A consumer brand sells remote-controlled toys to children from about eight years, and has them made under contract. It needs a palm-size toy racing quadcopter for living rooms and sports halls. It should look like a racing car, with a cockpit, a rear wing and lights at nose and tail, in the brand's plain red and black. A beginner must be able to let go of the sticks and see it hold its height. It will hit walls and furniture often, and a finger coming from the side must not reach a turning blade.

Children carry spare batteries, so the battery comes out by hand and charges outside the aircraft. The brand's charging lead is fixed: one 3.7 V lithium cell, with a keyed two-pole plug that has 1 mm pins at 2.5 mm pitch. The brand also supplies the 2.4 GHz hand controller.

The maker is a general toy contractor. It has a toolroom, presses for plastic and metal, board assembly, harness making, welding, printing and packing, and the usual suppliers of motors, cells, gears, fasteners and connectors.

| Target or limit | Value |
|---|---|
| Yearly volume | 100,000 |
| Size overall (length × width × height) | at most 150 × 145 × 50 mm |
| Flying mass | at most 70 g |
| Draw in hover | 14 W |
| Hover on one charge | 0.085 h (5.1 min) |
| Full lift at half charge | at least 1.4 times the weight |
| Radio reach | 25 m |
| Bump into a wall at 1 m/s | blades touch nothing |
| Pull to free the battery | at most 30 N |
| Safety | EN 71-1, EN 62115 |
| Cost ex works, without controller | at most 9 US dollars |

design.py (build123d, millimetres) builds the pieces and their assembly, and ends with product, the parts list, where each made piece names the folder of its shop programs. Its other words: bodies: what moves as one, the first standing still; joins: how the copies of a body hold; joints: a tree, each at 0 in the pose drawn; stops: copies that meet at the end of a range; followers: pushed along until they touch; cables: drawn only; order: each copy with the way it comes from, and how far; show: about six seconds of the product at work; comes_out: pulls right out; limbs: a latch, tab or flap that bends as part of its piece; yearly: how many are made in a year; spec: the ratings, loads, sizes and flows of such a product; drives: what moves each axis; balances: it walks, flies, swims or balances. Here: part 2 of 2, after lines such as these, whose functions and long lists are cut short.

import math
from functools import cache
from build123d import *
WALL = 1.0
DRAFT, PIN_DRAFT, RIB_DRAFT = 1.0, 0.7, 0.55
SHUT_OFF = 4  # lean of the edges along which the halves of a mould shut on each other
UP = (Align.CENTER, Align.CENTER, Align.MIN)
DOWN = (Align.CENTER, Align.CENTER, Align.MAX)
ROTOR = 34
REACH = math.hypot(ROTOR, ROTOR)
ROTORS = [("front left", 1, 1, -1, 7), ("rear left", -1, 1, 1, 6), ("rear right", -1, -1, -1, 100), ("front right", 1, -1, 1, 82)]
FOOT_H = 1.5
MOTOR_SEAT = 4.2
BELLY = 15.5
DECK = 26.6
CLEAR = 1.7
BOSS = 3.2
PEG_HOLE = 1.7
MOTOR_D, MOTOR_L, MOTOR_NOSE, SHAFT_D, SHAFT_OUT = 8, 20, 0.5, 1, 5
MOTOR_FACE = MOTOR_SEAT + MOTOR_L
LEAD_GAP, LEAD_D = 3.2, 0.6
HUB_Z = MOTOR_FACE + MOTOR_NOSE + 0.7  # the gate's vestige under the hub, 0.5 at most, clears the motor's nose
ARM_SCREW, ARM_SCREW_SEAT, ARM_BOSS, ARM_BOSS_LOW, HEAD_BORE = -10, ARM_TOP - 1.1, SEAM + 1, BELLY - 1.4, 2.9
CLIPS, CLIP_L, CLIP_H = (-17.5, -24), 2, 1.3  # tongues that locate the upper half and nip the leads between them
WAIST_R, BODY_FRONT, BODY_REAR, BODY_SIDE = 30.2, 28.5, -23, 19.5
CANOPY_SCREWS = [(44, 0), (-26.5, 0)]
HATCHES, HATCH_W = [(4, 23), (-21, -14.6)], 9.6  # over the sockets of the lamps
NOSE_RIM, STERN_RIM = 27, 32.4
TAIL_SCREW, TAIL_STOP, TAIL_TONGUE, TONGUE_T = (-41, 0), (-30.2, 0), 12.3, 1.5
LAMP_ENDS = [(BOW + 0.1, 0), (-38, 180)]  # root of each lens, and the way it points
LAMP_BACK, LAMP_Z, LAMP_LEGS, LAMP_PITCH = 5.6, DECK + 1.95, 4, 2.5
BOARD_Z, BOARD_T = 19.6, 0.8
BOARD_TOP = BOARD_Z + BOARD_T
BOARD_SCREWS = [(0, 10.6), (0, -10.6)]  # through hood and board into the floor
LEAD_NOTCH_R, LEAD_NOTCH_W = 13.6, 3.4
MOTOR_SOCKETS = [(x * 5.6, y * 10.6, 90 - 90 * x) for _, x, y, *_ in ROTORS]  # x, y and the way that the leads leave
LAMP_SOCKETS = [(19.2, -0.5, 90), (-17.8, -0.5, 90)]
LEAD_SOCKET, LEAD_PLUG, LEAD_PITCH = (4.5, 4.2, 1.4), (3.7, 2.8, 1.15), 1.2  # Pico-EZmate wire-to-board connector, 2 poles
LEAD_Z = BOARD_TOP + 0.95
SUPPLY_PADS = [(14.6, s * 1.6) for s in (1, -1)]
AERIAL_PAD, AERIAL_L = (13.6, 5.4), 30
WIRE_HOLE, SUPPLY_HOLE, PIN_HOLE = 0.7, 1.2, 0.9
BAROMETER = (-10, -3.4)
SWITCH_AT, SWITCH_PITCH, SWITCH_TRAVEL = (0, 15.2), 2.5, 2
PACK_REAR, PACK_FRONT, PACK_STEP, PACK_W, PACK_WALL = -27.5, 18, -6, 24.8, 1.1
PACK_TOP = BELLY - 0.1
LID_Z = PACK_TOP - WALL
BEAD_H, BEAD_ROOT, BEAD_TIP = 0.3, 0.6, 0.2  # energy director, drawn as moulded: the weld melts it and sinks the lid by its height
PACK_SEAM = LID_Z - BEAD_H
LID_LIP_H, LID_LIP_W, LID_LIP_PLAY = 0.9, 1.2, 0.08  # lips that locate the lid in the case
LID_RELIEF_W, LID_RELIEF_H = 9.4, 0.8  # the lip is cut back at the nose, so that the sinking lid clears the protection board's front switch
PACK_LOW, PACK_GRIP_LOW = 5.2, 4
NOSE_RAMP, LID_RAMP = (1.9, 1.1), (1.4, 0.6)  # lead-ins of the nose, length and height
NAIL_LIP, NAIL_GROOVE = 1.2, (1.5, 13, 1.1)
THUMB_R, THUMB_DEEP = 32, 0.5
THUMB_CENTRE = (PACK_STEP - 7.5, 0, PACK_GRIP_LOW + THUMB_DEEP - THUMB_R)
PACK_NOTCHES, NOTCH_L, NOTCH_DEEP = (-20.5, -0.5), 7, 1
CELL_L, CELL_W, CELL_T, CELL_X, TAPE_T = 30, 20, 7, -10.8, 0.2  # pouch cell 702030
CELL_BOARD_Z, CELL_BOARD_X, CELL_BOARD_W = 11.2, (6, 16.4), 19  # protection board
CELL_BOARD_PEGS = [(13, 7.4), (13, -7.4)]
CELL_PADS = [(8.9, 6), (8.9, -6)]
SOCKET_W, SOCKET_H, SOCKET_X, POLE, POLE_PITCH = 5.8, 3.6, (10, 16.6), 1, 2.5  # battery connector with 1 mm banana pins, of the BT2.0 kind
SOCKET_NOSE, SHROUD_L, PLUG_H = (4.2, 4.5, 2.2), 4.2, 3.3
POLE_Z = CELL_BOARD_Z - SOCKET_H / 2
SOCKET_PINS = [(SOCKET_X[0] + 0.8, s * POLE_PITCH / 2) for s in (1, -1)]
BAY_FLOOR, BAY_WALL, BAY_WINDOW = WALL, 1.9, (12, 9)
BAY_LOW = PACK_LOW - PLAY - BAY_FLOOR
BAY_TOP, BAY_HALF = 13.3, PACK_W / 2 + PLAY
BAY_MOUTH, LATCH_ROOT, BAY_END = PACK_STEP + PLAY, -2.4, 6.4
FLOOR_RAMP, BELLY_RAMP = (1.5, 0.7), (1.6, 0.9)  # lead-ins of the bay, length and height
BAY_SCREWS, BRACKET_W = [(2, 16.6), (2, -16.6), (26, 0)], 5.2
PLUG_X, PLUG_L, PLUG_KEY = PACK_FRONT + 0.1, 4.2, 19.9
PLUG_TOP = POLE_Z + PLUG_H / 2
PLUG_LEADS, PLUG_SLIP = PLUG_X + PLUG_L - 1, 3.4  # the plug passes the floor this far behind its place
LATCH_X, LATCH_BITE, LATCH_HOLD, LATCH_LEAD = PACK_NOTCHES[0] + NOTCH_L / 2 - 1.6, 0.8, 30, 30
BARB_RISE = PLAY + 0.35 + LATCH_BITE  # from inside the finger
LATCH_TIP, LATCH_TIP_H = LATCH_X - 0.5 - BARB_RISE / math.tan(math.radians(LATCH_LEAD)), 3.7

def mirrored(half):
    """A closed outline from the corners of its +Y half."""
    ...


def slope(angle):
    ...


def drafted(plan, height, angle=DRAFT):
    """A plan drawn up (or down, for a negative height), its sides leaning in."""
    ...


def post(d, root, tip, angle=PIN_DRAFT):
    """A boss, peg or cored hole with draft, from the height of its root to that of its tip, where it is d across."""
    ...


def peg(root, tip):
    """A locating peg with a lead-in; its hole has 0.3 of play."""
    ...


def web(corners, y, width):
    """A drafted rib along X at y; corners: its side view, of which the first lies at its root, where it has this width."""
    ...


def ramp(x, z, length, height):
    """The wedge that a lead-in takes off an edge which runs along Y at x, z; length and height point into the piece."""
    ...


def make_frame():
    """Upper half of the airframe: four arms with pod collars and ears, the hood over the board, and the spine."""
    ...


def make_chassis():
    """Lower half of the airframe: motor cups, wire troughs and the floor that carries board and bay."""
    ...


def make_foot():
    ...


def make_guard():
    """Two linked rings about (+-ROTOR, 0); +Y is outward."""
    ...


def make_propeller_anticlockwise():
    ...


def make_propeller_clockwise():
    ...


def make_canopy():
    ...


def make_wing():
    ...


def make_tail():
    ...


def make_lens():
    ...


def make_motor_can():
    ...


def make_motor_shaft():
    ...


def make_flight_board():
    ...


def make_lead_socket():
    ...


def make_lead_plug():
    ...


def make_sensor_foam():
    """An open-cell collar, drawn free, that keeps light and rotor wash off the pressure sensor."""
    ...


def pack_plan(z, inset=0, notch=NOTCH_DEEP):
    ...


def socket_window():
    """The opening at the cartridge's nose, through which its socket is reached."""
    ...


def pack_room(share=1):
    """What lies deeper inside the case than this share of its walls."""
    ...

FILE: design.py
def make_battery_case():
    floor = PACK_LOW + WALL
    with BuildPart() as case:
        add(drafted(pack_plan(PACK_SEAM, notch=0), PACK_GRIP_LOW - PACK_SEAM))
        chamfer(case.edges().group_by(Axis.Z)[0], 0.5)
        with Locations((PACK_STEP, 0, PACK_LOW)):
            Box(30, 30, 3, align=(Align.MIN, Align.CENTER, Align.MAX), mode=Mode.SUBTRACT)  # the part that enters the bay
        add(ramp(PACK_FRONT, PACK_LOW, -NOSE_RAMP[0], NOSE_RAMP[1]), mode=Mode.SUBTRACT)
        add(drafted(pack_plan(PACK_SEAM), PACK_GRIP_LOW - PACK_SEAM - 1, DRAFT * 0.8), mode=Mode.INTERSECT)
        add(pack_room(), mode=Mode.SUBTRACT)
        with BuildPart(mode=Mode.SUBTRACT):  # the grip is cored to an even wall
            with Locations((PACK_STEP - 9.4, 0, floor)):
                Box(16.6, CELL_W, PACK_LOW - PACK_GRIP_LOW, align=DOWN)
            with Locations(THUMB_CENTRE):
                Sphere(THUMB_R + WALL, mode=Mode.SUBTRACT, rotation=(0, 90, 0))
        with Locations(THUMB_CENTRE):
            Sphere(THUMB_R, mode=Mode.SUBTRACT, rotation=(0, 90, 0))  # thumb hollow
        with Locations((PACK_REAR + NAIL_LIP + 0.2, 0, PACK_GRIP_LOW)):
            Box(*NAIL_GROOVE, align=(Align.MIN, Align.CENTER, Align.MIN), mode=Mode.SUBTRACT)
        add(socket_window(), mode=Mode.SUBTRACT)
        with Locations(*CELL_BOARD_PEGS):
            add(post(BOSS + 0.2, floor, CELL_BOARD_Z))
        with Locations(*((x, y, CELL_BOARD_Z) for x, y in CELL_BOARD_PEGS)):
            Hole(PEG_HOLE / 2, 3)
    return case.part


def make_battery_lid():
    middle, inset = PACK_WALL / 2, PACK_WALL + LID_LIP_PLAY
    with BuildPart() as bead:
        for s, mode in ((-1, Mode.ADD), (1, Mode.SUBTRACT)):
            loft([pack_plan(LID_Z, middle + s * BEAD_ROOT / 2), pack_plan(PACK_SEAM, middle + s * BEAD_TIP / 2)], ruled=True, mode=mode)
    with BuildPart() as lips:  # round the nose, and between the notches
        add(drafted(pack_plan(LID_Z, inset, notch=0), -BEAD_H - LID_LIP_H, 2))
        extrude(pack_plan(LID_Z, inset + LID_LIP_W, notch=0), -2, mode=Mode.SUBTRACT)
        rear, front = (x + NOTCH_L / 2 + inset + 0.1 for x in PACK_NOTCHES)
        for start, end in ((PACK_REAR, rear), (front - NOTCH_L - 2 * inset - 0.2, front)):
            with Locations(((start + end) / 2, 0, LID_Z)):
                Box(end - start, PACK_W, 4, mode=Mode.SUBTRACT)
        with Locations((PACK_FRONT - inset, 0, PACK_SEAM - LID_LIP_H)):
            Box(4 * LID_LIP_W, LID_RELIEF_W, LID_RELIEF_H, align=UP, mode=Mode.SUBTRACT)
    with BuildPart() as lid:
        add(drafted(pack_plan(LID_Z), WALL, 3))
        add(ramp(PACK_FRONT, PACK_TOP, -LID_RAMP[0], -LID_RAMP[1]), mode=Mode.SUBTRACT)
        add(bead.part)
        add(lips.part)
        with Locations(*CELL_BOARD_PEGS):
            shoulder = CELL_BOARD_Z + BOARD_T + BEAD_H + 0.15  # still clear of the board when the lid has sunk
            add(post(2.4, LID_Z, shoulder))
            add(peg(shoulder, CELL_BOARD_Z - 1.6))
    return lid.part


def make_cell_board():
    with BuildPart() as board:
        with BuildSketch():
            with Locations((sum(CELL_BOARD_X) / 2, 0)):
                Rectangle(CELL_BOARD_X[1] - CELL_BOARD_X[0], CELL_BOARD_W)
            fillet(vertices().group_by(Axis.X)[-1], 3)
        extrude(amount=BOARD_T)
        for d, places in ((PEG_HOLE, CELL_BOARD_PEGS), (SUPPLY_HOLE, SOCKET_PINS)):
            with Locations(*places):
                Hole(d / 2)
    return board.part


def make_cell():
    top = LID_Z - TAPE_T
    with BuildPart() as cell:
        with Locations((CELL_X, 0, top)):
            Box(CELL_L, CELL_W, CELL_T, align=DOWN)
        fillet(cell.edges().filter_by(Axis.X), 0.3 * CELL_T)
        fillet(cell.faces().sort_by(Axis.X)[0].edges(), 0.12 * CELL_T)
        with Locations((CELL_X + CELL_L / 2, 0, top - CELL_T / 2)):
            Box(2, CELL_W - 3, 2.6)  # sealed end, under tape
    return cell.part


def make_cell_tape():
    with BuildPart() as tape:
        Box(CELL_L - 6, CELL_W - 6, TAPE_T, align=DOWN)
    return tape.part


def socket_nose(play):
    """The section of the socket's nose, keyed by its two lower corners."""
    _, width, height = SOCKET_NOSE
    with BuildSketch(Plane.YZ.offset(SOCKET_X[1] + play)) as section:
        with Locations((0, POLE_Z)):
            Rectangle(width + play, height + play)
        chamfer(section.vertices().group_by(Axis.Y)[0], 0.5)
    return section.sketch


def make_battery_socket():
    with BuildPart() as socket:
        with Locations((SOCKET_X[0], 0, POLE_Z)):
            Box(SOCKET_X[1] - SOCKET_X[0] - SOCKET_NOSE[0], SOCKET_W, SOCKET_H, align=(Align.MIN, Align.CENTER, Align.CENTER))
        extrude(socket_nose(0), SOCKET_NOSE[0], dir=(-1, 0, 0))
        chamfer(socket.edges().group_by(Axis.X)[-1], 0.25)
        with Locations(*((x, y, CELL_BOARD_Z) for x, y in SOCKET_PINS)):
            Cylinder(POLE / 2, BOARD_T + 0.8, align=UP)
        with Locations(*((SOCKET_X[1], y, POLE_Z - 0.06) for _, y in SOCKET_PINS)):
            Cylinder(POLE / 2 + 0.06, 9, rotation=(0, 90, 0), mode=Mode.SUBTRACT)
    return socket.part


def plug_plan(z, play=0):
    """The plug's body, with a grip groove in each side."""
    with BuildSketch() as plan:
        with Locations((PLUG_X + PLUG_L + play, 0)):
            Rectangle(PLUG_X + PLUG_L - SOCKET_X[1] + SHROUD_L - 0.2, SOCKET_W + 2 * play, align=(Align.MAX, Align.CENTER))
        with Locations((PLUG_KEY, 0)), GridLocations(0, SOCKET_W + 1, 1, 2):
            Rectangle(1.3 - 2 * play, 2 - 2 * play, mode=Mode.SUBTRACT)
    return plan.sketch.moved(Location((0, 0, z)))


def make_battery_plug():
    with BuildPart() as plug:
        extrude(plug_plan(PLUG_TOP - PLUG_H), PLUG_H)
        chamfer(plug.edges().group_by(Axis.X)[0], 0.25)
        extrude(socket_nose(0.2), SHROUD_L, dir=(-1, 0, 0), mode=Mode.SUBTRACT)  # shroud
        with Locations(*((SOCKET_X[1] + 0.2, y, POLE_Z) for _, y in SOCKET_PINS)):
            Cylinder(POLE / 2, SHROUD_L - 0.4, rotation=(0, 90, 0), align=DOWN)
    return plug.part


def bay_underside(reach):
    """The bay's section seen from ahead: floor, outside of the wall, underside of the flange."""
    outer = BAY_HALF + BAY_WALL
    return [(outer, BAY_LOW), (outer + (BAY_TOP - WALL - BAY_LOW) * slope(DRAFT), BAY_TOP - WALL), (reach, BAY_TOP - WALL)]


def bay_side():
    """What lies inside the side view of wall and latch finger; both ends lean."""
    lean = slope(SHUT_OFF)
    with BuildPart() as side:
        with BuildSketch(Plane.XZ):
            Polygon((LATCH_TIP, BAY_LOW), (BAY_END, BAY_LOW), (BAY_END - (BAY_TOP - BAY_LOW) * lean, BAY_TOP), (LATCH_ROOT, BAY_TOP), (LATCH_ROOT, BAY_TOP - WALL),
                    (LATCH_TIP + LATCH_TIP_H * lean, BAY_LOW + LATCH_TIP_H), align=None)
        extrude(amount=50, both=True)
    return side.part


def bracket_section(x):
    """The front bracket seen from ahead; its sides lean."""
    height = BAY_TOP - BAY_LOW
    with BuildSketch(Plane((x, 0, BAY_LOW), x_dir=(0, 1, 0), z_dir=(1, 0, 0))) as section:
        Trapezoid(BRACKET_W + 2 * height * slope(SHUT_OFF), height, 90 - SHUT_OFF, align=(Align.CENTER, Align.MIN))
    return section.sketch


def make_battery_bay():
    floor, back, reach = BAY_LOW + BAY_FLOOR, PLUG_X + PLUG_L + 0.1, BAY_SCREWS[0][1] + 2.2
    inner, middle, half = BAY_HALF + (BAY_TOP - floor) * slope(DRAFT), (LATCH_ROOT + BAY_END) / 2, (BAY_END - LATCH_ROOT) / 2
    with BuildPart() as side:
        with BuildSketch(Plane.YZ.offset(middle)):
            Polygon(*bay_underside(reach), (reach, BAY_TOP), (inner, BAY_TOP), (BAY_HALF - WALL * slope(DRAFT), BAY_LOW), align=None)
        extrude(amount=half, both=True)
        with BuildSketch(Plane.XY.offset(BAY_TOP)):
            with Locations((middle, reach)):
                Rectangle(4 * half, 2 * (reach - inner - BAY_WALL - 0.05))
            with Locations((middle, inner + BAY_WALL)):
                Trapezoid(2 * half, reach - inner - BAY_WALL - 0.1, 60, align=(Align.CENTER, Align.MIN), mode=Mode.SUBTRACT)
        extrude(amount=-WALL, mode=Mode.SUBTRACT)
        with BuildPart():  # latch finger
            with BuildSketch(Plane.YZ.offset(LATCH_ROOT)):
                Polygon(*bay_underside(reach)[:2], (inner - WALL * slope(DRAFT), BAY_TOP - WALL), (BAY_HALF - WALL * slope(DRAFT), BAY_LOW), align=None)
            extrude(amount=LATCH_TIP - LATCH_ROOT)
            with BuildSketch(Plane.XY.offset(BAY_LOW), mode=Mode.PRIVATE) as barb:
                root = BAY_HALF + 0.2
                Polygon((LATCH_TIP, root), (LATCH_X - 0.5, root - BARB_RISE), (LATCH_X, root - BARB_RISE), (LATCH_X + BARB_RISE / slope(LATCH_HOLD), root), align=None)
            add(drafted(barb.sketch, BAY_TOP - WALL - BAY_LOW, PIN_DRAFT))
        add(bay_side(), mode=Mode.INTERSECT)
    with BuildPart() as bay:
        with BuildSketch(Plane.XY.offset(BAY_LOW)):
            slit, edge = BAY_HALF - 1.5, BAY_HALF + 0.5
            Polygon(*mirrored([(BAY_MOUTH, slit), (LATCH_ROOT, slit), (LATCH_ROOT, edge), (BAY_END, edge), (BAY_END, 8), (PLUG_X - 2, 4.6), (back + WALL, 4.6)])[::-1], align=None)
            with Locations((BAY_END - 2, 0)):
                RectangleRounded(*BAY_WINDOW, 3, mode=Mode.SUBTRACT)
        extrude(amount=BAY_FLOOR)
        add(ramp(BAY_MOUTH, floor, FLOOR_RAMP[0], -FLOOR_RAMP[1]), mode=Mode.SUBTRACT)
        add(side.part)
        add(mirror(side.part, Plane.XZ, mode=Mode.PRIVATE))
        with BuildSketch(Plane.XY.offset(floor), mode=Mode.PRIVATE) as pocket:
            with Locations((PLUG_X, 0)):
                Rectangle(back + WALL - PLUG_X, 9.2, align=(Align.MIN, Align.CENTER))
        add(drafted(pocket.sketch, PLUG_TOP - 0.2 - floor, PIN_DRAFT))
        with BuildPart():  # front bracket
            with BuildSketch(Plane.XZ):
                Polygon((back + 0.3, BAY_LOW), (back + WALL, BAY_LOW), (back + 1.3, BAY_TOP - WALL), (BAY_SCREWS[2][0] + 2.2, BAY_TOP - WALL), (BAY_SCREWS[2][0] + 2.2, BAY_TOP), (back + 0.4, BAY_TOP), align=None)
            extrude(amount=BRACKET_W, both=True)
            extrude(bracket_section(back), 10, mode=Mode.INTERSECT)
        add(drafted(plug_plan(PLUG_TOP, 0.14), floor - PLUG_TOP, PIN_DRAFT), mode=Mode.SUBTRACT)
        add(web([(PLUG_X + 0.1, floor), (back + 0.2, floor), (back + 0.2, PLUG_TOP - PLUG_H), (PLUG_X + 0.2, PLUG_TOP - PLUG_H)], 0, WALL))  # the plug lies on it
        with Locations(*((x, y, BAY_TOP) for x, y in BAY_SCREWS)):
            Hole(CLEAR / 2, WALL)
    return bay.part


def make_lamp():
    with BuildPart() as lamp:
        Cylinder(1.5, 5.15, align=UP)
        fillet(lamp.edges().sort_by(Axis.Z)[-1], 1.45)
        Cylinder(1.9, 1, align=UP)
        with GridLocations(0, LAMP_PITCH, 1, 2):
            Box(0.5, 0.5, LAMP_LEGS, align=DOWN)
    return lamp.part


def make_switch_body():
    with BuildPart() as body:
        with Locations(Location((0, 0, 1.85), (90, 0, 0))):
            Box(8.1, 3.3, 3.5)
            with Locations((0, 0, 0.4)):
                Box(8.5, 3.7, 2.7)  # folded steel frame
            with Locations((0, 0, 1.75)):
                Box(2.2 + SWITCH_TRAVEL, 1.7, 2, mode=Mode.SUBTRACT)
        with Locations((0, 0, -1.2)), GridLocations(SWITCH_PITCH, 0, 3, 1):
            Box(0.6, 0.4, 4)
    return body.part


def make_switch_lever():
    with BuildPart() as lever:
        with Locations(Location((-SWITCH_TRAVEL / 2, -0.8, 1.85), (90, 0, 0))):
            Box(2, 1.5, 4.95, align=UP)
    return lever.part


def tapping_screw(length):
    with BuildPart() as screw:
        with BuildSketch(Plane.XZ):
            Polygon((0, -length), (0.15, -length), (0.7, 1.1 - length), (0.7, 0), (1.35, 0), (1.35, 0.65), (0.95, 1.15), (0, 1.15), align=None)
        revolve(axis=Axis.Z)
        with Locations((0, 0, 1.15)), PolarLocations(0, 2, 0, 180):
            Box(1.5, 0.35, 1.4, mode=Mode.SUBTRACT)  # cross recess
    return screw.part


def make_long_screw():
    return tapping_screw(5)


def make_short_screw():
    return tapping_screw(4)


def lamp_place(x, turn):
    return Location((x, 0, LAMP_Z), turn) * Location((-LAMP_BACK, 0, 0), (0, 90, 0))


def from_below(x, y, z):
    return Location((x, y, z), (180, 0, 0))


ARM_SCREW_R = (REACH + ARM_SCREW) / math.sqrt(2)
SWITCH_PLACE = Location((*SWITCH_AT, BOARD_TOP), 180)

if __name__ == "__main__":
    guard, foot, lens, lamp, can, shaft = make_guard(), make_foot(), make_lens(), make_lamp(), make_motor_can(), make_motor_shaft()
    clockwise, anticlockwise, long_screw, short_screw = make_propeller_clockwise(), make_propeller_anticlockwise(), make_long_screw(), make_short_screw()
    lead_socket, plug = make_lead_socket(), make_lead_plug()
    assembly = Compound(children=[
        Location() * make_chassis(),  # Chassis-1
        Location() * make_frame(),  # Frame-1
        Location() * make_canopy(),  # Canopy-1
        Location() * make_wing(),  # Wing-1
        Location() * make_tail(),  # Tail-1
        *[Location((x, 0, DECK), turn) * lens for x, turn in LAMP_ENDS],  # Lens
        *[lamp_place(x, turn) * lamp for x, turn in LAMP_ENDS],  # Lamp
        *[Location((0, side * ROTOR, 0), 90 - side * 90) * guard for side in (1, -1)],  # Guard
        *[Location((x * ROTOR, y * ROTOR, 0)) * foot for _, x, y, *_ in ROTORS],  # Foot
        *[Location((x * ROTOR, y * ROTOR, MOTOR_FACE)) * can for _, x, y, *_ in ROTORS],  # Motor can
        *[Location((x * ROTOR, y * ROTOR, MOTOR_FACE)) * shaft for _, x, y, *_ in ROTORS],  # Motor shaft
        *[Location((x * ROTOR, y * ROTOR, HUB_Z), turn) * clockwise for _, x, y, hand, turn in ROTORS if hand < 0],  # Clockwise propeller
        *[Location((x * ROTOR, y * ROTOR, HUB_Z), turn) * anticlockwise for _, x, y, hand, turn in ROTORS if hand > 0],  # Anticlockwise propeller
        Location((0, 0, BOARD_Z)) * make_flight_board(),  # Flight board-1
        *[Location((x, y, BOARD_TOP), turn) * lead_socket for x, y, turn in MOTOR_SOCKETS + LAMP_SOCKETS],  # Lead socket
        *[Location((x, y, BOARD_TOP), turn) * plug for x, y, turn in MOTOR_SOCKETS + LAMP_SOCKETS],  # Lead plug
        Location((*BAROMETER, BOARD_TOP)) * make_sensor_foam(),  # Sensor foam-1
        SWITCH_PLACE * make_switch_body(),  # Switch body-1
        SWITCH_PLACE * make_switch_lever(),  # Switch lever-1
        Location() * make_battery_bay(),  # Battery bay-1
        Location() * make_battery_plug(),  # Battery plug-1
        Location() * make_battery_case(),  # Battery case-1
        Location() * make_battery_lid(),  # Battery lid-1
        Location() * make_cell(),  # Cell-1
        Location((CELL_X, 0, LID_Z)) * make_cell_tape(),  # Cell tape-1
        Location((0, 0, CELL_BOARD_Z)) * make_cell_board(),  # Protection board-1
        Location() * make_battery_socket(),  # Battery socket-1
        *[Location((x * ARM_SCREW_R, y * ARM_SCREW_R, ARM_SCREW_SEAT)) * long_screw for _, x, y, *_ in ROTORS],  # Long screw
        *[from_below(x, y, DECK - WALL) * long_screw for x, y in CANOPY_SCREWS],  # Long screw
        *[Location((x, y, BOARD_TOP + WALL)) * long_screw for x, y in BOARD_SCREWS],  # Long screw
        from_below(*TAIL_SCREW, STERN_RIM) * long_screw,  # Long screw-9
        *[from_below(x, y, BAY_TOP - WALL) * short_screw for x, y in BAY_SCREWS],  # Short screw
    ])


def copies(name, first, last):
    return [f"{name}-{k}" for k in range(first, last + 1)]


def wire(d, colour, *steps, on="airframe"):
    """A lead; steps: its points, each with its direction."""
    return {"d": d, "finish": f"{colour} pvc", "through": [[on, [round(v, 2) for v in at], [round(v, 3) for v in Vector(way).normalized()]] for at, way in steps]}


def motor_lead(x, y, side, colour):
    """From the brush cap up the slot of the cup, beside the boss, through both clips, and up the board's notch in a bow to its plug."""
    low, slot, run, bend = FOOT_H + WALL + 0.35, -MOTOR_D / 2 - 0.7, BELLY + WALL + 0.45, 3 * LEAD_D
    steps = [
        ((0, LEAD_GAP / 2, MOTOR_SEAT + 0.4), (0, 0, -1)),
        ((-bend, 1, low), (-1, -0.4, 0)),
        ((slot + bend, 0.65, low), (-1, -0.2, 0)),
        ((slot, 0.5, low + bend), (0, 0, 1)),
        ((slot, 0.5, run - bend), (0, 0, 1)),
        ((slot - bend, 0.9, run), (-1, 0.45, 0)),
        ((ARM_SCREW, 2.05, run), (-1, 0, 0)),
        ((CLIPS[0] + CLIP_L, LEAD_D / 2, run), (-1, 0, 0)),
        ((CLIPS[1] - CLIP_L, LEAD_D / 2, run), (-1, 0, 0)),
        ((-WAIST_R - 0.6, LEAD_PITCH / 2, run + 0.4), (-1, 0, 0.35)),
        ((LEAD_NOTCH_R + 1.8 - REACH, LEAD_PITCH / 2, BOARD_Z), (-0.3, 0, 1)),
    ]
    turned = lambda u, v, w: Vector(u, side * v, w).rotate(Axis.Z, math.degrees(math.atan2(y, x)))
    socket_x, socket_y, _ = MOTOR_SOCKETS[0]
    plug = (x * (socket_x + LEAD_SOCKET[0] / 2), y * socket_y + x * side * LEAD_PITCH / 2, LEAD_Z), (-x, 0, 0)
    return wire(LEAD_D, colour, *((turned(*at) + Vector(x * ROTOR, y * ROTOR), turned(*way)) for at, way in steps), plug)


def lamp_lead(end, side, colour):
    """From its plug up through the hatch, over a loop, along the spine and past the canopy's boss to the lamp's leg."""
    k = end < 0
    x, y, _ = LAMP_SOCKETS[k]
    pole, mouth, bend = abs(x) + side * LEAD_PITCH / 2, y + LEAD_SOCKET[0] / 2, 1.8
    leg, boss = abs(LAMP_ENDS[k][0]) - LAMP_BACK - LAMP_LEGS + k, abs(CANOPY_SCREWS[k][0])
    steps = [
        ((pole, mouth, LEAD_Z), (0, 1, 0)),
        ((pole, mouth + bend, LEAD_Z + bend), (0, 0, 1)),
        ((pole, mouth + bend, DECK + 3), (0, 0, 1)),
        ((pole + 1.5, 1.5 + side * 1.5, DECK + 6), (1, side * 0.5 - 0.6, 0.2)),
        ((HATCHES[0][1] + 1.5, side * 2, LAMP_Z + 1.5), (1, side * 0.2, -1.2)),
        *(((u, side * 2.2, LAMP_Z), (1, 0, 0)) for u in sorted({min(boss, BODY_FRONT), boss})),
        ((leg, side * LAMP_PITCH / 2, LAMP_Z), (1, -0.3 * k * side, 0)),
    ]
    return wire(LEAD_D, colour, *(((end * u, v, w), (end * a, b, c)) for (u, v, w), (a, b, c) in steps))


def supply_lead(side, colour):
    """From the plug up through the floor and back under the board; hanging straight, it lets the plug go ahead of the board."""
    x, y = SUPPLY_PADS[side < 0]
    lane = side * POLE_PITCH / 2
    return wire(1.4, colour, ((PLUG_LEADS, lane, PLUG_TOP), ABOVE), ((PLUG_LEADS, lane, PLUG_TOP + 2.5), ABOVE), ((PLUG_LEADS - 4, y, BOARD_Z - 1.6), (-1, 0, 0.25)), ((x, y, BOARD_Z), (-1, 0, 1)))


RED, BLACK = "#c4261d plastic", "#121214 plastic"
MOTOR = "coreless motor 8 x 20, shaft 1, 3.7 V, 50000 rpm, in pairs: one clockwise (red plus, blue minus), one anticlockwise (white plus, black minus)"
SWITCH = "slide switch SPDT, 8.5 x 3.7, 2 mm travel, lever 4, right angle"
PROPELLERS = ["Clockwise propeller-1", "Anticlockwise propeller-1", "Clockwise propeller-2", "Anticlockwise propeller-2"]
PACK = ["Battery case-1", "Battery lid-1", "Cell-1", "Cell tape-1", "Protection board-1", "Battery socket-1"]
PACK_TRAVEL = PACK_FRONT - LATCH_X + 4
ABOVE, BELOW = [0, 0, 1], [0, 0, -1]
spin = lambda turns: {name: hand * 360 * turns for name, _, _, hand, _ in ROTORS}

product = {
    "name": "Toy racing quadcopter",
    "yearly": 100000,
    "balances": True,
    "pieces": {
        "Chassis": {"folder": "chassis", "material": "ABS", "finish": RED},
        "Frame": {"folder": "frame", "material": "ABS", "finish": RED},
        "Canopy": {"folder": "canopy", "material": "ABS", "finish": BLACK},
        "Wing": {"folder": "wing", "material": "ABS", "finish": BLACK},
        "Tail": {"folder": "tail", "material": "ABS", "finish": RED},
        "Lens": {"folder": "lens", "material": "PC", "finish": "#9c1f1a plastic"},
        "Guard": {"folder": "guard", "material": "PP", "finish": BLACK},
        "Foot": {"folder": "foot", "material": "TPE", "finish": "black rubber"},
        "Clockwise propeller": {"folder": "propeller_clockwise", "material": "PP", "finish": "#2a2b2c plastic"},
        "Anticlockwise propeller": {"folder": "propeller_anticlockwise", "material": "PP", "finish": "#2a2b2c plastic"},
        "Battery bay": {"folder": "battery_bay", "material": "ABS", "finish": BLACK},
        "Battery case": {"folder": "battery_case", "material": "ABS", "finish": RED},
        "Battery lid": {"folder": "battery_lid", "material": "ABS", "finish": RED},
        "Flight board": {"folder": "flight_board", "material": "FR4", "finish": "green"},
        "Protection board": {"folder": "protection_board", "material": "FR4", "finish": "green"},
        "Sensor foam": {"folder": "sensor_foam", "material": "foam", "finish": "dark grey foam"},
        "Motor can": {"bought": MOTOR, "material": "steel, nickel plated", "finish": "nickel", "grams": 4.66},  # with the mass of the winding, which turns with the shaft
        "Motor shaft": {"bought": MOTOR, "material": "stainless steel", "finish": "steel", "grams": 0.18},
        "Cell": {"bought": "lithium polymer pouch cell 702030, 3.7 V, 350 mAh, 25 C, leads, with PTC thermistor", "material": "foil pouch, lithium polymer", "finish": "silver foil", "grams": 8.8},
        "Cell tape": {"bought": "double-sided foam tape 24 x 14 x 0.2", "material": "foam", "finish": "white", "grams": 0.03},
        "Battery socket": {"bought": "battery socket of the BT2.0 kind, 2 poles, for 1 mm banana pins, keyed, 9 A, 15 A in bursts, right angle", "material": "PA6", "finish": "white plastic", "grams": 0.25},
        "Battery plug": {"bought": "battery plug of the BT2.0 kind, 2 poles, 1 mm banana pins in a keyed shroud, 9 A, 15 A in bursts, with 22 AWG leads", "material": "PA6", "finish": "white plastic", "grams": 0.3},
        "Lead socket": {"bought": "wire-to-board socket Pico-EZmate 78171, 2 poles, 1.2 mm pitch, top entry, 3 A", "material": "PA6", "finish": "white plastic", "grams": 0.03},
        "Lead plug": {"bought": "wire-to-board plug Pico-EZmate 78172, 2 poles, 1.2 mm pitch, keyed, 3 A, crimped on 28 AWG leads", "material": "PA6", "finish": "black plastic", "grams": 0.02},
        "Switch body": {"bought": SWITCH, "material": "zinc steel", "finish": "zinc steel", "grams": 0.24},
        "Switch lever": {"bought": SWITCH, "material": "pom", "finish": "black plastic", "grams": 0.04},
        "Lamp": {"bought": "LED 3", "finish": "clear"},
        "Long screw": {"bought": "TAPPING 1.4x5", "finish": "blackened steel"},
        "Short screw": {"bought": "TAPPING 1.4x4"},
    },
    "bodies": {
        "airframe": ["Chassis-1"],
        **{f"{name} rotor": [f"Motor shaft-{k + 1}", PROPELLERS[k]] for k, (name, *_) in enumerate(ROTORS)},
        "cartridge": PACK,
        "switch lever": ["Switch lever-1"],
    },
    "joins": [
        *([can, "Chassis-1", "press"] for can in copies("Motor can", 1, 4)),
        *([guard, "Frame-1", "press"] for guard in copies("Guard", 1, 2)),
        *([socket, "Flight board-1", "solder"] for socket in copies("Lead socket", 1, 6)),
        *([f"Lead plug-{k}", f"Lead socket-{k}", "press"] for k in range(1, 7)),
        *([PROPELLERS[k], f"Motor shaft-{k + 1}", "press"] for k in range(4)),
        *([foot, "Chassis-1", "snap"] for foot in copies("Foot", 1, 4)),
        *([part, "Frame-1", "glue"] for part in copies("Lens", 1, 2) + copies("Lamp", 1, 2)),
        ["Wing-1", "Canopy-1", "glue"],
        ["Switch body-1", "Flight board-1", "solder"],
        ["Sensor foam-1", "Flight board-1", "glue"],
        ["Battery socket-1", "Protection board-1", "solder"],
        ["Cell tape-1", "Battery lid-1", "glue"],
        ["Cell-1", "Cell tape-1", "glue"],
        ["Battery case-1", "Battery lid-1", "weld"],  # by ultrasound
    ],
    "joints": [
        *({"name": name, "type": "hinge", "on": "airframe", "moves": f"{name} rotor", "at": [x * ROTOR, y * ROTOR, MOTOR_FACE], "axis": ABOVE} for name, x, y, *_ in ROTORS),
        {"name": "battery", "type": "slide", "on": "airframe", "moves": "cartridge", "at": [0, 0, POLE_Z], "axis": [-1, 0, 0], "range": [0, PACK_TRAVEL], "comes_out": True},
        {"name": "power", "type": "slide", "on": "airframe", "moves": "switch lever", "at": [*SWITCH_AT, BOARD_TOP + 1.85], "axis": [-1, 0, 0], "range": [0, SWITCH_TRAVEL]},
    ],
    "stops": [
        {"joint": "battery", "at": 0, "between": ["Battery case-1", "Battery bay-1"]},
        *({"joint": "power", "at": end, "between": ["Switch lever-1", "Switch body-1"]} for end in (0, SWITCH_TRAVEL)),
    ],
    "limbs": [
        {"name": f"{name} latch", "of": "Battery bay-1", "box": [[LATCH_X - 4, min(s * 11.3, s * 15), BAY_LOW - 1], [LATCH_ROOT - 0.1, max(s * 11.3, s * 15), BAY_TOP]],
         "at": [LATCH_ROOT, s * (BAY_HALF + BAY_WALL / 2), POLE_Z], "axis": [0, 0, -s], "range": [0, 3.8]}
        for name, s in (("left", 1), ("right", -1))
    ],
    "followers": [{"joint": f"{name} latch", "between": [f"{name} latch", "Battery case-1"], "toward": -1} for name in ("left", "right")],
    # 0.70 mN m an ampere, 0.45 ohm and 0.13 A without load; 0.05 ohm more in each motor's leads, plug and switch, and 0.1 in cell, protection, connector and shunt.
    # The blades have a thrust coefficient of 0.18 and a power coefficient of 0.104; arms, spokes, wing and tail are taken to cost 15% of the thrust.
    # Hover at 62 g: 19,800 rpm, 0.9 mN m and 1.4 A a motor; it loses 0.9 W, which warms its can by about 27 K.
    # Full throttle from 3.7 V up, with the rail down to 2.85 V: 24,500 rpm, 2.1 A and 96 g of thrust in all, 1.55 times the weight; 1.4 times at 3.5 V.
    # The peak is what the current limit of 2.1 A gives.
    "drives": [{"joint": name, "by": [f"Motor can-{k + 1}", f"Motor shaft-{k + 1}"], "rated": 0.0013, "peak": 0.0014, "speed": 24500 * 6, "brake": False} for k, (name, *_) in enumerate(ROTORS)],

    # Rails: BAT, 3.7 V, 3.8 A in hover and 8.45 A at most, from the cell (8.75 A) through its protection board, socket and plug (9 A) and two 22 AWG leads.
    #        The cartridge is taken out and charged through the same socket.
    #        2V8, 2.8 V and 50 mA, from BAT through the slide switch and regulator U5: processor, radio, sensors, amplifier and lamps.
    # Motors: front left Q1 and J2, rear left Q2 and J3, rear right Q3 and J4, front right Q4 and J5 (25 V switches, with freewheel diodes), by two leads in each arm.
    #        All four sockets have the same poles. Amplifier U6 reads one 2 milliohm shunt at the inlet; the four pulses start in turn, so that each start
    #        shows one motor's current, and the processor narrows them so that no motor takes over 2.1 A.
    # Lamps: D5 at the nose and D6 at the tail, each from a processor pin, by a socket and two leads along the spine.
    # Gyro U2, pressure sensor U3 and radio U4 sit on the board; the aerial is a 30 mm wire under the deck.
    # Stop: the switch cuts only the logic, and the gate resistors then hold the motors off. The processor stops all four on a lost link, a low cell,
    #        or a blocked rotor (the limit reached under half throttle for 0.2 s); behind it, the cartridge's protection opens near 13 A, and never under 9.8 A at mid charge.
    # There are no brakes or encoders. Motors and lamps plug into the board; the battery plug's leads and the aerial are soldered to it on the bench.
    "cables": [
        *(motor_lead(x, y, side, colour) for _, x, y, hand, _ in ROTORS for side, colour in zip((-1, 1), ("blue", "red") if hand < 0 else ("black", "white"))),
        *(lamp_lead(end, side, colour) for end in (1, -1) for side, colour in ((end, "black"), (-end, "red"))),
        *(supply_lead(side, colour) for side, colour in ((1, "red"), (-1, "black"))),
        *(wire(1.4, colour, ((CELL_X + CELL_L / 2 + 1, y, CELL_BOARD_Z - 0.7), (1, 0, 0)), ((x + 0.6, y, CELL_BOARD_Z - 0.7), (1, 0, 0)), on="cartridge") for (x, y), colour in zip(CELL_PADS, ("red", "black"))),
        wire(0.5, "white", ((*AERIAL_PAD, BOARD_TOP), ABOVE), ((AERIAL_PAD[0] - 3.5, AERIAL_PAD[1], BOARD_TOP + 3.5), (-1, 0, 0)), ((AERIAL_PAD[0] + 2 - AERIAL_L, AERIAL_PAD[1], BOARD_TOP + 3.5), (-1, 0, 0))),
    ],
    "order": [
        {"put": ["Chassis-1"]},
        {"put": copies("Foot", 1, 4), "from": BELOW, "travel": 6},
        *({"put": [f"Motor can-{k}", f"Motor shaft-{k}"], "from": ABOVE, "travel": 25} for k in range(1, 5)),  # 1 and 3 clockwise, 2 and 4 anticlockwise, as the pips of their arms say
        {"group": "board", "steps": [
            {"put": ["Flight board-1"]},
            {"put": copies("Lead socket", 1, 6), "from": ABOVE, "travel": 6},
            {"put": ["Switch body-1", "Switch lever-1"], "from": ABOVE, "travel": 8},
            {"put": ["Sensor foam-1"], "from": ABOVE, "travel": 6},
        ]},
        {"put": ["Battery plug-1"], "path": [[-PLUG_SLIP, 0, 0], [0, 0, 12]]},  # it hangs on the board's leads, and goes through the floor ahead of it
        {"put": ["@board"], "from": ABOVE, "travel": 15},
        {"put": copies("Lead plug", 1, 4), "from": ABOVE, "travel": 4},
        {"group": "top", "steps": [
            {"put": ["Frame-1"]},
            *({"put": [f"Guard-{k}"], "path": [[0, 0, -3], [0, side * 5, 0], [0, 0, 20]]} for k, side in ((1, 1), (2, -1))),
            {"put": copies("Lamp", 1, 2), "from": ABOVE, "travel": 8},
            {"put": copies("Lens", 1, 2), "from": ABOVE, "travel": 8},
        ]},
        {"put": ["@top"], "from": ABOVE, "travel": 20},
        {"put": copies("Long screw", 1, 4) + copies("Long screw", 7, 8), "from": ABOVE, "travel": 14},
        {"put": copies("Lead plug", 5, 6), "from": ABOVE, "travel": 10},
        {"put": ["Battery bay-1"], "from": BELOW, "travel": 15},
        {"put": copies("Short screw", 1, 3), "from": BELOW, "travel": 12},
        {"put": PROPELLERS, "from": ABOVE, "travel": 10},
        {"group": "body", "steps": [
            {"put": ["Canopy-1"]},
            {"put": ["Wing-1"], "from": BELOW, "travel": 12},
            {"put": ["Tail-1"], "from": [-1, 0, 0], "travel": 20},
            {"put": ["Long screw-9"], "from": BELOW, "travel": 10},
        ]},
        {"put": ["@body"], "from": ABOVE, "travel": 15},
        {"put": copies("Long screw", 5, 6), "from": BELOW, "travel": 28},
        {"group": "cartridge", "steps": [
            {"group": "protection", "steps": [{"put": ["Protection board-1"]}, {"put": ["Battery socket-1"], "from": BELOW, "travel": 6}]},
            {"put": ["Battery lid-1"]},
            {"put": ["@protection"], "from": BELOW, "travel": 8},
            {"put": ["Cell tape-1"], "from": BELOW, "travel": 10},
            {"put": ["Cell-1"], "from": BELOW, "travel": 10},
            {"put": ["Battery case-1"], "from": BELOW, "travel": 12},
        ]},
        {"put": ["@cartridge"], "from": [-1, 0, 0], "travel": 70},
    ],
    "show": [
        {"move": {"power": SWITCH_TRAVEL}, "seconds": 0.5},
        {"light": True, "seconds": 0.5},
        {"move": spin(2), "seconds": 1.5},
        {"move": spin(14), "seconds": 3.5, "steady": True},
    ],
    "spec": {
        "grams": 62,
        "size": [136, 129, 41.6],
        "volts": 3.7,
        "watts": 14,  # in hover
        "run_hours": 0.085,
    },
}
